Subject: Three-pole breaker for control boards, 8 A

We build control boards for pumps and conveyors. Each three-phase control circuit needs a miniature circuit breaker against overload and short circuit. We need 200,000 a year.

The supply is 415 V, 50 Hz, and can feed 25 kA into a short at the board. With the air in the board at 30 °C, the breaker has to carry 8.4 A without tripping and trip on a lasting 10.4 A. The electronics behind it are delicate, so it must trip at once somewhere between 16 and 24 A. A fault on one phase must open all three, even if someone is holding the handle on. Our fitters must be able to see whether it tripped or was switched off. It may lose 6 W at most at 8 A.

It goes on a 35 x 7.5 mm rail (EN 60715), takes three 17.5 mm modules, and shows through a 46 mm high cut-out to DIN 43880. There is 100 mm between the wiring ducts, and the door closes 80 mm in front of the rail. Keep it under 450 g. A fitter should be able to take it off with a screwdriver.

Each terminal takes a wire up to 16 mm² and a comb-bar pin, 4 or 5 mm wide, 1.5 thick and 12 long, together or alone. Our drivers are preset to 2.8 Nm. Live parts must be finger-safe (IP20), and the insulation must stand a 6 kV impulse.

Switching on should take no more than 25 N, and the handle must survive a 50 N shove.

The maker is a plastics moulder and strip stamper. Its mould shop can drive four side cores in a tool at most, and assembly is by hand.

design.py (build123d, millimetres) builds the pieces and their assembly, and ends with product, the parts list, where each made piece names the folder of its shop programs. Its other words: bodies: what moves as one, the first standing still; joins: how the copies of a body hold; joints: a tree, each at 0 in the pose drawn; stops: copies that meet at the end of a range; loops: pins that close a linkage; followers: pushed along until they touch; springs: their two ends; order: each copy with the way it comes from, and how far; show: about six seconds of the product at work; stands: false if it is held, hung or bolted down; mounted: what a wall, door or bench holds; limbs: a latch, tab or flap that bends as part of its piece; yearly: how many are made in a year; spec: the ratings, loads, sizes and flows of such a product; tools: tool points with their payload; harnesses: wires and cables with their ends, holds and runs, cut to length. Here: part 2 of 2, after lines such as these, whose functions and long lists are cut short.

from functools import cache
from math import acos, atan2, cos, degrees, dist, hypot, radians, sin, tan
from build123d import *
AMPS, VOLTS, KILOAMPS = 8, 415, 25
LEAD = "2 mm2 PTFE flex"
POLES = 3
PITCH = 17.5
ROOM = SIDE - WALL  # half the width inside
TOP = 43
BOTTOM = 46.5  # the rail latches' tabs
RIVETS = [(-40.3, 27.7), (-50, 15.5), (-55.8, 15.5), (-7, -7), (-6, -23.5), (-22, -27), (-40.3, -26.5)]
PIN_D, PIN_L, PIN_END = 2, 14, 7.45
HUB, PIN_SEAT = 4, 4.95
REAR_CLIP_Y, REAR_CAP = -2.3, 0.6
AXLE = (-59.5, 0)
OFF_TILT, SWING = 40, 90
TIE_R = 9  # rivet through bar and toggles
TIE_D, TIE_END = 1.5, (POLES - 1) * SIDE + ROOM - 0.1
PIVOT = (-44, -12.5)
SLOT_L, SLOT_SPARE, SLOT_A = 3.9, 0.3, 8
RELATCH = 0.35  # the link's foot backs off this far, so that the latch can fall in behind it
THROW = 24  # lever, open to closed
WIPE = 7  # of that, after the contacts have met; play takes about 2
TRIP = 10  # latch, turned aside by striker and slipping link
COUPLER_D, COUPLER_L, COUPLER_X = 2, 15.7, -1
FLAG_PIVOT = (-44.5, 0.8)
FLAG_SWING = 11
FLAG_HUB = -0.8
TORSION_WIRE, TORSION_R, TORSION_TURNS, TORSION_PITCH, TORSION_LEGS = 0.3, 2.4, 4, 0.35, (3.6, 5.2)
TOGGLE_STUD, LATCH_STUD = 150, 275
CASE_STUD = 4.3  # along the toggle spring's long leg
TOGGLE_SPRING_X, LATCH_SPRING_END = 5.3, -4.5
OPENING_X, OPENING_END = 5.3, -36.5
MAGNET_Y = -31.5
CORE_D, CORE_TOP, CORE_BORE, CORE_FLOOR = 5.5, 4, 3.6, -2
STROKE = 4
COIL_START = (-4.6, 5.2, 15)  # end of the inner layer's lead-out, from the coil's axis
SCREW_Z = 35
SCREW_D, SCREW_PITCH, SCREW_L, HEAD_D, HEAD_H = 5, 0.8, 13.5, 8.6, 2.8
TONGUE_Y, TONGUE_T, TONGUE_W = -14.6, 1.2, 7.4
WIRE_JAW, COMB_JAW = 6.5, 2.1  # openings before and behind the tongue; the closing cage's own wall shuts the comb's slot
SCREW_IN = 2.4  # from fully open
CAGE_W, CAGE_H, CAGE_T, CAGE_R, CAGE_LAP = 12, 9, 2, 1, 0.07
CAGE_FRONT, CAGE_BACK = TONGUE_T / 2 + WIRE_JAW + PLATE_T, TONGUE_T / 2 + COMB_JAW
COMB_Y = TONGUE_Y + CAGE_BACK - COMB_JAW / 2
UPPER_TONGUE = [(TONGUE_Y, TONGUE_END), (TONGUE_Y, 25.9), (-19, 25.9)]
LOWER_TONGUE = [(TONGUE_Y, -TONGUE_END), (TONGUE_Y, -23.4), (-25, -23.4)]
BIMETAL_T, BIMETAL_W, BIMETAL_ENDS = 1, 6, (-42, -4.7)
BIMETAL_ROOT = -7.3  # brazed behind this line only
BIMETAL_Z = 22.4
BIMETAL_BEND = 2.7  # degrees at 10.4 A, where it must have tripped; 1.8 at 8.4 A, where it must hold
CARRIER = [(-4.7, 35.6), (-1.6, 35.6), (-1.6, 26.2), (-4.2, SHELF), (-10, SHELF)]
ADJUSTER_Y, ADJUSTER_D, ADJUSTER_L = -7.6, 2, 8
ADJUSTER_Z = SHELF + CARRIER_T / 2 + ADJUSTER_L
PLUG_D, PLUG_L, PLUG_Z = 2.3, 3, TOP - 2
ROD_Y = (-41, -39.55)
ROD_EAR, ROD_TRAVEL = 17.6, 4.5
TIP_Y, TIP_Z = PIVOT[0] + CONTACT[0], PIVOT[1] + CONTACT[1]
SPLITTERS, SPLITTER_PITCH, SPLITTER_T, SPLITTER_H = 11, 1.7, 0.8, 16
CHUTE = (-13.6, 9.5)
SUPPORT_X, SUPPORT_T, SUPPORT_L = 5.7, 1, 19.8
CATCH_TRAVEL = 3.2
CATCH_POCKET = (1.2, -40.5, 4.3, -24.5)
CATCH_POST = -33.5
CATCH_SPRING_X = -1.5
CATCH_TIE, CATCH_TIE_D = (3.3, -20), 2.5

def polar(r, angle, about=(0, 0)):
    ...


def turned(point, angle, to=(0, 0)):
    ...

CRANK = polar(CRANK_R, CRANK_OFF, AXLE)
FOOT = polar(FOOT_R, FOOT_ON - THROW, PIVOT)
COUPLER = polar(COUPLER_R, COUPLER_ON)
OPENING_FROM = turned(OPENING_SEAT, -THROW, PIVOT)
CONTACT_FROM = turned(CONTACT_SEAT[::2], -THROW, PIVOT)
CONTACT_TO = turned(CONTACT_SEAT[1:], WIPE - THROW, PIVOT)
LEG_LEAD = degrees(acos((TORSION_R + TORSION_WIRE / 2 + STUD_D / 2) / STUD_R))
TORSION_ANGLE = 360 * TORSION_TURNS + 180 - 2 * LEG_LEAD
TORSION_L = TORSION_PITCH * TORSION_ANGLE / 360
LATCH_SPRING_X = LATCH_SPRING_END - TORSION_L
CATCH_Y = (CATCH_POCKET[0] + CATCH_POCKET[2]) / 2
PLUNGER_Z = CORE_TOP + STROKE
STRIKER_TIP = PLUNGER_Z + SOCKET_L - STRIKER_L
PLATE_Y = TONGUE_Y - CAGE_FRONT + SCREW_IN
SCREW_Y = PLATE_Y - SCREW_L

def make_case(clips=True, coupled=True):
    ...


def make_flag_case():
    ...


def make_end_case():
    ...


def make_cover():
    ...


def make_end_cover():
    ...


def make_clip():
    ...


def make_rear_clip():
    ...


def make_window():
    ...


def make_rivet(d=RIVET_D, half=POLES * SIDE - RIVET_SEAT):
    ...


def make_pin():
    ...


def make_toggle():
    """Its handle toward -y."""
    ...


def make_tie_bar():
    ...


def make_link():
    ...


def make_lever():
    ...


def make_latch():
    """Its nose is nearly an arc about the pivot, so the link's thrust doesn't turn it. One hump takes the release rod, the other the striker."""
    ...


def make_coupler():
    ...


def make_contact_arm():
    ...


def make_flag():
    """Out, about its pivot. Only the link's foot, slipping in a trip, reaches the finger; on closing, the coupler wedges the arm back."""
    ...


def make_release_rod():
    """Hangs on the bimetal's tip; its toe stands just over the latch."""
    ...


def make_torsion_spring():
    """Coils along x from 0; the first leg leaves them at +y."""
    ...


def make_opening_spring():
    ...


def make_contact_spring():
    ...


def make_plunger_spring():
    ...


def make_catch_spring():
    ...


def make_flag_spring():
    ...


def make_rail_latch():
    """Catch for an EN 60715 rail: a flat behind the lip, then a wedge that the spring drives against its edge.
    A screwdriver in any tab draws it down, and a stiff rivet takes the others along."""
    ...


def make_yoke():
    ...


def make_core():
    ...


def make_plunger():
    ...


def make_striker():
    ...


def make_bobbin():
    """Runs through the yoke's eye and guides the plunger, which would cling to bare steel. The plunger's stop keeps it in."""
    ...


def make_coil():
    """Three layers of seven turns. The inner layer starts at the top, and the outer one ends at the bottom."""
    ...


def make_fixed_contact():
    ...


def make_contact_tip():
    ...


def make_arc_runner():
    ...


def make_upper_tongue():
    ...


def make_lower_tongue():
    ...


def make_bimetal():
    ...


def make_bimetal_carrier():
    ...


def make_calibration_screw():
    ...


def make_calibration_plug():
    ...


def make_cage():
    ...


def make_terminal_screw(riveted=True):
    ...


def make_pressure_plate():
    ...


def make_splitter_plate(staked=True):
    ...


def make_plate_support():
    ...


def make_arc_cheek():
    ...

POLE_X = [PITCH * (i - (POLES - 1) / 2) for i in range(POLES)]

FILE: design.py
def at(x, point=(0, 0), angle=0):
    return Location((x, point[0], point[1] + BOTTOM), (angle, 0, 0))


def each(point=(0, 0), angle=0, x=0):
    return [at(pole + x, point, angle) for pole in POLE_X]


def heading(a, b):
    return degrees(atan2(b[1] - a[1], b[0] - a[0]))


if __name__ == "__main__":
    ends = [(x, way) for x in POLE_X for way in (1, -1)]
    along_x = Rot(0, 90, 0)
    pins = [at(x + PIN_END - PIN_L, p) for x in POLE_X for p in (AXLE, PIVOT)] + [at(POLE_X[0] + PIN_END - PIN_L, FLAG_PIVOT)]
    torsions = each(AXLE, TOGGLE_STUD + LEG_LEAD, TOGGLE_SPRING_X) + each(PIVOT, LATCH_STUD + LEG_LEAD - THROW, LATCH_SPRING_X)
    magnets = each((MAGNET_Y, 0))

    def copies(piece, places):
        return [place * piece for place in places]

    assembly = Compound(children=[
        at(POLE_X[0]) * make_flag_case(),  # Flag case-1
        at(POLE_X[1]) * make_case(),  # Case-1
        at(POLE_X[2]) * make_end_case(),  # End case-1
        at(POLE_X[0]) * make_end_cover(),  # End cover-1
        *copies(make_cover(), each()[1:]),  # Cover
        *copies(make_rivet(), [at(0, p) for p in RIVETS]),  # Rivet
        *copies(make_clip(), [at(x) * Rot(0, 90 - 90 * way, 0) for x, way in ends[2:]]),  # Clip
        *copies(make_rear_clip(), each((REAR_CLIP_Y, TOP - REAR_CAP))[1:]),  # Rear clip
        at(POLE_X[0]) * make_window(),  # Window-1
        *copies(make_pin(), [place * along_x for place in pins]),  # Pivot pin
        *copies(make_toggle(), each(AXLE, OFF_TILT)),  # Toggle
        at(0, AXLE, OFF_TILT) * make_tie_bar(),  # Tie bar-1
        at(0, polar(TIE_R, 180 + OFF_TILT, AXLE)) * make_rivet(TIE_D, TIE_END),  # Tie rivet-1
        at(0, CATCH_TIE) * make_rivet(CATCH_TIE_D, TIE_END),  # Catch rivet-1
        *copies(make_torsion_spring(), torsions),  # Torsion spring
        *copies(make_link(), each(CRANK, heading(CRANK, FOOT))),  # Link
        *copies(make_lever(), each(PIVOT, -THROW)),  # Lever
        *copies(make_latch(), each(PIVOT, -THROW)),  # Latch
        *copies(make_coupler(), each(turned(COUPLER, -THROW, PIVOT), x=COUPLER_X)[:-1]),  # Coupler
        *copies(make_contact_arm(), each(PIVOT, WIPE - THROW)),  # Contact arm
        *copies(make_contact_spring(), each(CONTACT_FROM, heading(CONTACT_FROM, CONTACT_TO) - 90)),  # Contact spring
        *copies(make_opening_spring(), each(OPENING_FROM, -90, OPENING_X)),  # Opening spring
        at(POLE_X[0], FLAG_PIVOT) * make_flag(),  # Flag-1
        at(POLE_X[0] - PIN_SEAT, FLAG_PIVOT) * along_x * make_flag_spring(),  # Flag spring-1
        *copies(make_release_rod(), each()),  # Release rod
        *copies(make_yoke(), each()),  # Yoke
        *copies(make_core(), magnets),  # Core
        *copies(make_bobbin(), magnets),  # Bobbin
        *copies(make_coil(), magnets),  # Coil
        *copies(make_plunger(), each((MAGNET_Y, PLUNGER_Z))),  # Plunger
        *copies(make_striker(), each((MAGNET_Y, STRIKER_TIP))),  # Striker
        *copies(make_plunger_spring(), each((MAGNET_Y, CORE_FLOOR))),  # Plunger spring
        *copies(make_fixed_contact(), each()),  # Fixed contact
        *copies(make_contact_tip(), each((TIP_Y, TIP_Z))),  # Contact tip
        *copies(make_arc_runner(), each()),  # Arc runner
        *copies(make_upper_tongue(), each()),  # Upper tongue
        *copies(make_lower_tongue(), each()),  # Lower tongue
        *copies(make_bimetal(), each((0, BIMETAL_Z))),  # Bimetal
        *copies(make_bimetal_carrier(), each()),  # Bimetal carrier
        *copies(make_calibration_screw(), each((ADJUSTER_Y, ADJUSTER_Z))),  # Calibration screw
        *copies(make_calibration_plug(), each((ADJUSTER_Y, PLUG_Z))),  # Calibration plug
        *copies(make_cage(), [at(x, (TONGUE_Y, way * SCREW_Z)) for x, way in ends]),  # Cage
        *copies(make_terminal_screw(), [at(x, (SCREW_Y, way * SCREW_Z), 90) for x, way in ends]),  # Terminal screw
        *copies(make_pressure_plate(), [at(x, (PLATE_Y, way * SCREW_Z), -90) for x, way in ends]),  # Pressure plate
        *copies(make_splitter_plate(), [at(x, (CHUTE[0] + SPLITTER_PITCH * (k - SPLITTERS // 2), CHUTE[1])) for x in POLE_X for k in range(SPLITTERS)]),  # Splitter plate
        *copies(make_plate_support(), [at(x + way * (SUPPORT_X + SUPPORT_T / 2), CHUTE) for x, way in ends]),  # Plate support
        *copies(make_arc_cheek(), [at(x + way * (ROOM - 1.55)) for x, way in ends]),  # Arc cheek
        *copies(make_rail_latch(), each()),  # Rail latch
        *copies(make_catch_spring(), each((CATCH_Y, CATCH_POST), x=CATCH_SPRING_X)),  # Catch spring
    ])


GREY, BLACK, WHITE = "#dcdedd plastic", "#2a2a2c plastic", "#e8e2d0 plastic"
MADE = {
    "Flag case": ("PA6-GF30 V0", GREY), "Case": ("PA6-GF30 V0", GREY), "End case": ("PA6-GF30 V0", GREY), "End cover": ("PA6-GF30 V0", GREY), "Cover": ("PA6-GF30 V0", GREY),
    "Clip": ("PA6 V0", BLACK), "Rear clip": ("PA6 V0", BLACK), "Toggle": ("PA6-GF30 V0", BLACK), "Tie bar": ("PA6-GF30 V0", BLACK),
    "Rail latch": ("PA6-GF30 V0", BLACK), "Flag": ("PA6 V0", "#f5a315 plastic"), "Lever": ("PBT-GF30 V0", WHITE), "Latch": ("PBT-GF30 V0", "#b03030 plastic"),
    "Coupler": ("PBT-GF30 V0", WHITE), "Release rod": ("PBT-GF30 V0", WHITE), "Bobbin": ("PA6 V0", WHITE), "Plate support": ("vulcanised fibre", "#a5523c plastic"),
    "Window": ("PC V0", "clear"), "Arc cheek": ("ceramic steatite", "#efe9d8 ceramic"), "Contact tip": ("silver contact AgSnO2", "silver"),
    "Contact arm": ("copper ETP", "silver"), "Fixed contact": ("copper ETP", "copper"), "Arc runner": ("copper ETP", "copper"),
    "Upper tongue": ("copper ETP", "silver"), "Lower tongue": ("copper ETP", "silver"), "Coil": ("copper winding", "copper"),
    "Bimetal": ("bimetal strip steel", "stainless steel"),  # grade TB20110
    "Link": ("stainless steel 304", "stainless steel"),  # drawn spring hard
    "Striker": ("PBT-GF30 V0", WHITE), "Calibration plug": ("PA6 V0", GREY), "Bimetal carrier": ("phosphor bronze", "bronze"), "Pressure plate": ("steel DC01", "zinc steel"),
    "Yoke": ("steel DC01", "zinc steel"), "Cage": ("steel DC01", "zinc steel"), "Splitter plate": ("steel DC01", "nickel"),
    "Core": ("cold-heading steel C10C", "zinc steel"), "Plunger": ("cold-heading steel C10C", "zinc steel"), "Terminal screw": ("cold-heading steel C10C", "grey zinc steel"),
    **{f"{name} spring": ("spring steel", "steel") for name in ("Torsion", "Contact", "Opening", "Plunger", "Catch", "Flag")},
}
PIECES = {name: {"folder": name.lower().replace(" ", "_"), "material": material, "finish": finish} for name, (material, finish) in MADE.items()}
PIECES["Terminal screw"] |= {"set": True, "threads": [{"male": True, "d": SCREW_D, "pitch": SCREW_PITCH, "from": [0, 0, -SCREW_PITCH], "to": [0, 0, -SCREW_L]}]}
PIECES["Splitter plate"]["set"] = True
PIECES["Cage"]["threads"] = [{"male": False, "d": SCREW_D, "pitch": SCREW_PITCH, "from": [0, -CAGE_FRONT, 0], "to": [0, -CAGE_FRONT - 2 * CAGE_T - CAGE_LAP, 0]}]
PIECES["Pivot pin"] = {"bought": f"ISO2338 {PIN_D}x{PIN_L}"}
PIECES["Rivet"] = {"bought": "tubular rivet 2 x 0.3 x 53, DIN 7340, brass", "material": "brass C260", "finish": "nickel", "grams": 0.7, "set": True}
PIECES["Tie rivet"] = {"bought": "tubular rivet 1.5 x 0.25 x 51, DIN 7340, brass", "material": "brass C260", "finish": "nickel", "grams": 0.4, "set": True}
PIECES["Catch rivet"] = {"bought": "tubular rivet 2.5 x 0.4 x 52, DIN 7340, steel", "material": "steel DC01", "finish": "zinc steel", "grams": 1.1, "set": True}
PIECES["Calibration screw"] = {"bought": f"thread-forming grub screw M{ADJUSTER_D} x {ADJUSTER_L}, 0.9 hexagon socket", "material": "steel", "finish": "zinc steel", "grams": 0.2,
                               "threads": [{"male": True, "d": ADJUSTER_D, "pitch": -0.4, "from": [0, 0, 0], "to": [0, 0, -ADJUSTER_L]}]}

X, Y, Z = [1, 0, 0], [0, 1, 0], [0, 0, 1]
LEFT, OUT, DOWN = [-1, 0, 0], [0, -1, 0], [0, 0, -1]
CASES, COVERS = ["Flag case-1", "Case-1", "End case-1"], ["End cover-1", "Cover-1", "Cover-2"]


def spot(x, point):
    return [x, point[0], point[1] + BOTTOM]


def put(names, way=LEFT, travel=20):
    return {"put": names, "from": way, "travel": travel}


def leg_seats(x, about, stud, reach):
    first, last = stud + LEG_LEAD, stud + LEG_LEAD + TORSION_ANGLE
    return spot(x, polar(3, first - 90, polar(TORSION_R, first, about))), spot(x + TORSION_L, polar(reach, last + 90, polar(TORSION_R, last, about)))


def slipped(mm):
    """Each link's foot along its lever's slot."""
    return {f"link {n + 1}.slide": mm for n in range(POLES)}


def pose(handle, slip):
    return {"handle": handle} | slipped(slip)


def lead(name, after, length, *ends):
    """A flexible lead, welded at both ends: (copy, place, the angle at which it leaves)."""
    return {"name": name, "after": after, "runs": [["a", length, "b"]], "wires": [[name, "a.1", "b.1", LEAD, AMPS]],
            "ends": {end: {"on": on, "by": "weld", "at": place, "out": [0, *polar(1, angle)]} for end, (on, place, angle) in zip("ab", ends)}}


bodies = {"frame": CASES, "handle": ["Tie bar-1", "Tie rivet-1", "Toggle-1", "Toggle-2", "Toggle-3"], "flag": ["Flag-1"],
          "catch": ["Rail latch-1", "Rail latch-3", "Catch rivet-1"], "middle catch": ["Rail latch-2"]}
joints = [{"name": "handle", "type": "hinge", "on": "frame", "moves": "handle", "at": spot(0, AXLE), "axis": LEFT, "range": [0, SWING], "after": slipped(0)},
          {"name": "flag", "type": "hinge", "on": "frame", "moves": "flag", "at": spot(POLE_X[0], FLAG_PIVOT), "axis": LEFT, "range": [0, FLAG_SWING], "holds_by": ["Flag-1", "Flag spring-1"]},
          *[{"name": name, "type": "slide", "on": "frame", "moves": name, "at": spot(0, (CATCH_Y, CATCH_POST)), "axis": DOWN, "range": [0, CATCH_TRAVEL]} for name in ("catch", "middle catch")]]
stops = [{"joint": "handle", "at": angle, "between": ["Toggle-1", CASES[0]]} for angle in (0, SWING)]
stops += [{"joint": "catch", "at": end, "between": ["Rail latch-1", CASES[0]]} for end in (0, CATCH_TRAVEL)] + [{"joint": "flag", "at": 0, "between": ["Flag-1", CASES[0]]}]
springs = [{"copy": "Flag spring-1", "from": ["frame", spot(POLE_X[0] - PIN_SEAT, FLAG_PIVOT)], "to": ["flag", spot(POLE_X[0] + FLAG_HUB, FLAG_PIVOT)]}]
joins, loops, followers, limbs, harnesses, mates, poles = ([] for _ in range(7))

for n, x in enumerate(POLE_X, 1):
    case, pivot = CASES[n - 1], spot(x, PIVOT)
    bodies |= {f"link {n}": [f"Link-{n}"], f"lever {n}": [f"Lever-{n}"], f"latch {n}": [f"Latch-{n}", f"Coupler-{n}"][:1 + (n < POLES)], f"arm {n}": [f"Contact arm-{n}"],
               f"plunger {n}": [f"Plunger-{n}", f"Striker-{n}"], f"rod {n}": [f"Release rod-{n}"]}
    joints += [
        {"name": f"lever {n}", "type": "hinge", "on": "frame", "moves": f"lever {n}", "at": pivot, "axis": X, "range": [0, THROW + 2]},
        {"name": f"link {n}", "type": "turn-slide", "on": f"lever {n}", "moves": f"link {n}", "at": spot(x, FOOT), "axis": [0, *polar(1, SLOT_A - THROW)], "about": X, "range": [0, 3.5],
         "after": {"handle": 68}},
        {"name": f"latch {n}", "type": "hinge", "on": f"lever {n}", "moves": f"latch {n}", "at": pivot, "axis": LEFT, "range": [0, TRIP]},
        {"name": f"arm {n}", "type": "hinge", "on": f"lever {n}", "moves": f"arm {n}", "at": pivot, "axis": LEFT, "range": [0, WIPE + 5]},
        {"name": f"plunger {n}", "type": "slide", "on": "frame", "moves": f"plunger {n}", "at": spot(x, (MAGNET_Y, PLUNGER_Z)), "axis": DOWN, "range": [0, STROKE]},
        {"name": f"rod {n}", "type": "slide", "on": "frame", "moves": f"rod {n}", "at": spot(x, (ROD_Y[0], 10)), "axis": DOWN, "range": [0, ROD_TRAVEL]}]
    loops += [{"between": [f"link {n}", "handle"], "at": spot(x, CRANK), "axis": X}]
    limbs += [{"name": f"bimetal {n}", "of": f"Bimetal-{n}", "box": [[-4, -43, -1], [4, BIMETAL_ROOT, 2]], "at": spot(x, (BIMETAL_ROOT, BIMETAL_Z + BIMETAL_T / 2)), "axis": X, "range": [0, BIMETAL_BEND]}]  # heat curls it, without stress
    followers += [{"joint": f"rod {n}", "between": [f"Release rod-{n}", f"bimetal {n}"], "pushed": True},
                  {"joint": f"latch {n}", "between": [f"Latch-{n}", f"Striker-{n}", f"Release rod-{n}", f"Link-{n}"], "toward": -1},
                  {"joint": f"arm {n}", "between": [f"Contact arm-{n}", f"Contact tip-{n}", f"Striker-{n}"], "toward": -1}]
    stops += [{"joint": f"plunger {n}", "at": 0, "between": [f"Plunger-{n}", case]}, {"joint": f"plunger {n}", "at": STROKE, "between": [f"Plunger-{n}", f"Core-{n}"]}]
    toggle_legs, latch_legs = leg_seats(x + TOGGLE_SPRING_X, AXLE, TOGGLE_STUD, CASE_STUD), leg_seats(x + LATCH_SPRING_X, PIVOT, LATCH_STUD - THROW, 3)
    springs += [
        {"copy": f"Torsion spring-{n}", "from": ["handle", toggle_legs[0]], "to": ["frame", toggle_legs[1]]},
        {"copy": f"Torsion spring-{n + POLES}", "from": [f"latch {n}", latch_legs[0]], "to": [f"lever {n}", latch_legs[1]]},
        {"copy": f"Contact spring-{n}", "from": [f"lever {n}", spot(x, CONTACT_FROM)], "to": [f"arm {n}", spot(x, CONTACT_TO)]},
        {"copy": f"Opening spring-{n}", "from": [f"lever {n}", spot(x + OPENING_X, OPENING_FROM)], "to": ["frame", spot(x + OPENING_X, (OPENING_END, OPENING_FROM[1]))]},
        {"copy": f"Plunger spring-{n}", "from": ["frame", spot(x, (MAGNET_Y, CORE_FLOOR))], "to": [f"plunger {n}", spot(x, (MAGNET_Y, PLUNGER_Z))]},
        {"copy": f"Catch spring-{n}", "from": ["frame", spot(x + CATCH_SPRING_X, (CATCH_Y, CATCH_POST))], "to": ["middle catch" if n == 2 else "catch", spot(x + CATCH_SPRING_X, (CATCH_Y, CATCH_POCKET[3]))]}]
    joins += [[f"Coil-{n}", f"Fixed contact-{n}", "weld"], [f"Core-{n}", f"Yoke-{n}", "press"], [f"Striker-{n}", f"Plunger-{n}", "press"], [f"Calibration plug-{n}", case, "press"], [COVERS[n - 1], case, "snap"]]
    joins += [[f"{a}-{n}", f"{b}-{n}", "solder"] for a, b in (("Contact tip", "Fixed contact"), ("Bimetal", "Bimetal carrier"), ("Arc runner", "Lower tongue"))]  # silver brazed between electrodes
    for k, way, jaw in (2 * n - 1, 1, f"Upper tongue-{n}"), (2 * n, -1, f"Lower tongue-{n}"):  # once the plate meets the wire, the screw draws the cage onto the comb
        axis = spot(x, (TONGUE_Y, way * SCREW_Z))
        bodies |= {f"cage {k}": [f"Cage-{k}"], f"screw {k}": [f"Terminal screw-{k}"], f"plate {k}": [f"Pressure plate-{k}"]}
        travel = [-SCREW_IN, WIRE_JAW + COMB_JAW - SCREW_IN]
        joints += [{"name": f"cage {k}", "type": "slide", "on": "frame", "moves": f"cage {k}", "at": axis, "axis": OUT, "range": [0, COMB_JAW]},
                   {"name": f"screw {k}", "type": "screw", "on": f"cage {k}", "moves": f"screw {k}", "at": axis, "axis": Y, "pitch": SCREW_PITCH, "range": [360 * mm / SCREW_PITCH for mm in travel]},
                   {"name": f"plate {k}", "type": "slide", "on": f"cage {k}", "moves": f"plate {k}", "at": axis, "axis": Y, "range": travel}]
        followers += [{"joint": f"plate {k}", "between": [f"Pressure plate-{k}", f"Terminal screw-{k}"], "pushed": True}, {"joint": f"cage {k}", "between": [f"Pressure plate-{k}", jaw], "pushed": True}]
        joins += [[f"Pivot pin-{k}", case, "press"]]
        poles += [{"group": f"clamp {k}", "steps": [{"put": [f"Cage-{k}"]}, put([f"Pressure plate-{k}"], Z), put([f"Terminal screw-{k}"], OUT)]}]
    harnesses += [
        lead(f"Bimetal lead {n}", f"@upper {n}", 16, (f"Upper tongue-{n}", spot(x, UPPER_TONGUE[-1]), 170), (f"bimetal {n}", spot(x, (-36.5, BIMETAL_Z + BIMETAL_T + 0.8)), 20)),
        lead(f"Coil lead {n}", f"@thermal {n}", 22, (f"Bimetal carrier-{n}", spot(x + COIL_START[0], CARRIER[-1]), 180), (f"Coil-{n}", spot(x + COIL_START[0], (MAGNET_Y + COIL_START[1], COIL_START[2])), 95)),
        lead(f"Arm lead {n}", f"Contact arm-{n}", 17, (f"Contact arm-{n}", spot(x, turned((4.5, -3.3), WIPE - THROW, PIVOT)), -50), (f"Lower tongue-{n}", spot(x, LOWER_TONGUE[-1]), 180))]
    mates += [[case, "DIN foot", spot(x, (0, 0)), OUT], [f"Upper tongue-{n}", "comb terminal", spot(x, (COMB_Y, TOP)), Z], [case, "comb terminal", spot(x, (COMB_Y, -TOP)), DOWN]]
    plates = [f"Splitter plate-{SPLITTERS * (n - 1) + k + 1}" for k in range(SPLITTERS)]
    joins += [[plate, f"Plate support-{2 * n - k}", "stake"] for plate in plates for k in (0, 1)]
    flag = [put([f"Pivot pin-{2 * POLES + 1}"]), put(["Flag-1"]), put(["Flag spring-1"])] if n == 1 else []
    poles += [
        {"group": f"chute {n}", "steps": [{"put": [f"Plate support-{2 * n - 1}"]}, put(plates), put([f"Plate support-{2 * n}"])]},
        {"group": f"magnet {n}", "steps": [{"put": [f"Fixed contact-{n}"]}, put([f"Contact tip-{n}"], DOWN), put([f"Coil-{n}"], Z, 30), put([f"Yoke-{n}"], OUT),
                                           put([f"Bobbin-{n}"], Z, 30), put([f"Core-{n}"], DOWN), put([f"Plunger spring-{n}"], Z, 25), put([f"Plunger-{n}"], Z, 30), put([f"Striker-{n}"], DOWN, 30)]},
        {"group": f"thermal {n}", "steps": [{"put": [f"Bimetal carrier-{n}"]}, put([f"Bimetal-{n}"], DOWN), put([f"Release rod-{n}"], OUT)]},
        {"group": f"upper {n}", "steps": [{"put": [f"Upper tongue-{n}"]}, put([f"@clamp {2 * n - 1}"], Z)]},
        {"group": f"lower {n}", "steps": [{"put": [f"Lower tongue-{n}"]}, put([f"Arc runner-{n}"], Z), put([f"@clamp {2 * n}"], DOWN)]},
        {"group": f"toggle {n}", "steps": [{"put": [f"Toggle-{n}"]}, put([f"Torsion spring-{n}"], X)]},
        {"group": f"slider {n}", "steps": [{"put": [f"Rail latch-{n}"]}, put([f"Catch spring-{n}"], X)]},
        {"group": f"pole {n}", "steps": [
            {"put": [case]}, put([f"Pivot pin-{2 * n - 1}", f"Pivot pin-{2 * n}", f"Arc cheek-{2 * n - 1}"]), *flag,
            put([f"@slider {n}", f"@toggle {n}", f"Lever-{n}", f"@lower {n}", f"@magnet {n}"]), put([f"@chute {n}", f"@thermal {n}", f"@upper {n}", f"Opening spring-{n}"]),
            put([f"Contact arm-{n}"]), put([f"Contact spring-{n}"]), put([f"Latch-{n}", f"Arc cheek-{2 * n}"]), put([f"Link-{n}", f"Torsion spring-{n + POLES}"]),
            put([COVERS[n - 1]]), put([f"Calibration screw-{n}"], Z, 25), put([f"Calibration plug-{n}"], Z)]}]

joins += [[f"Rivet-{k + 1}", end, "stake"] for k in range(len(RIVETS)) for end in (COVERS[0], CASES[-1])]
joins += [["Tie rivet-1", "Tie bar-1", "stake"], [f"Pivot pin-{2 * POLES + 1}", CASES[0], "press"]] + [["Catch rivet-1", f"Rail latch-{n}", "stake"] for n in (1, POLES)]
joins += [[f"Clip-{k + 1}", CASES[1 + k // 2], "snap"] for k in range(4)] + [[f"Rear clip-{k}", CASES[k], "snap"] for k in (1, 2)] + [["Window-1", CASES[0], "glue"]]
joins += [[f"Coupler-{n}", f"Latch-{n}", "press"] for n in range(1, POLES)]
followers += [{"joint": joint, "between": pair, "pushed": True} for joint, pair in (("flag", ["Flag-1", "Coupler-1"]), ("flag", ["Flag-1", "Link-1"]), ("middle catch", ["Rail latch-2", "Catch rivet-1"]))]

product = {
    "name": "Three-pole miniature circuit breaker, 8 A", "yearly": 200000, "pieces": PIECES,
    "bodies": bodies, "joins": joins, "joints": joints, "stops": stops, "loops": loops, "followers": followers, "limbs": limbs, "springs": springs, "harnesses": harnesses,
    "order": [*poles, {"put": ["@pole 1"]}, put(["Coupler-1"], X), put(["@pole 2"], X), put(["Coupler-2"], X), put(["@pole 3"], X),
              put([f"Rivet-{k + 1}" for k in range(len(RIVETS))], LEFT, 55), put(["Tie bar-1"], [0, *polar(1, 180 + OFF_TILT)]), put(["Tie rivet-1", "Catch rivet-1"], LEFT, 55),
              put(["Window-1", *[f"Clip-{k + 1}" for k in range(4)]], OUT), put(["Rear clip-1", "Rear clip-2"], Z)],
    "show": [{"move": move, "seconds": seconds} for release, travel in (("plunger 1", STROKE), ("bimetal 3", 0.8 * BIMETAL_BEND))
             for move, seconds in ((pose(SWING, RELATCH), 1.2), (pose(SWING, RELATCH) | {release: travel}, 0.6), (pose(SWING, 2.7), 0.5), (pose(60, 3.5), 0.2), (pose(0, 0), 0.2), (pose(0, 0) | {release: 0}, 0.4))],
    "stands": False, "mounted": CASES,
    "spec": {"volts": VOLTS, "amps": AMPS, "hz": 50, "ka": KILOAMPS, "bil_kv": 6, "watts_lost": 5, "ip": 20, "grams": 375, "size": [POLES * PITCH, None, TOP + BOTTOM],
             "loads": [{"joint": "handle", "newtons": 50}, {"joint": "screw 1", "newton_metres": 2.8}],
             "mates": mates,
             "swap": {"pull": OUT, "grip": CASES[1], "release": "catch", "live": False, "tools": True},
             "work": [{"drive": "handle", "by": "finger", "out": "lever 1", "travel": THROW}]},
}
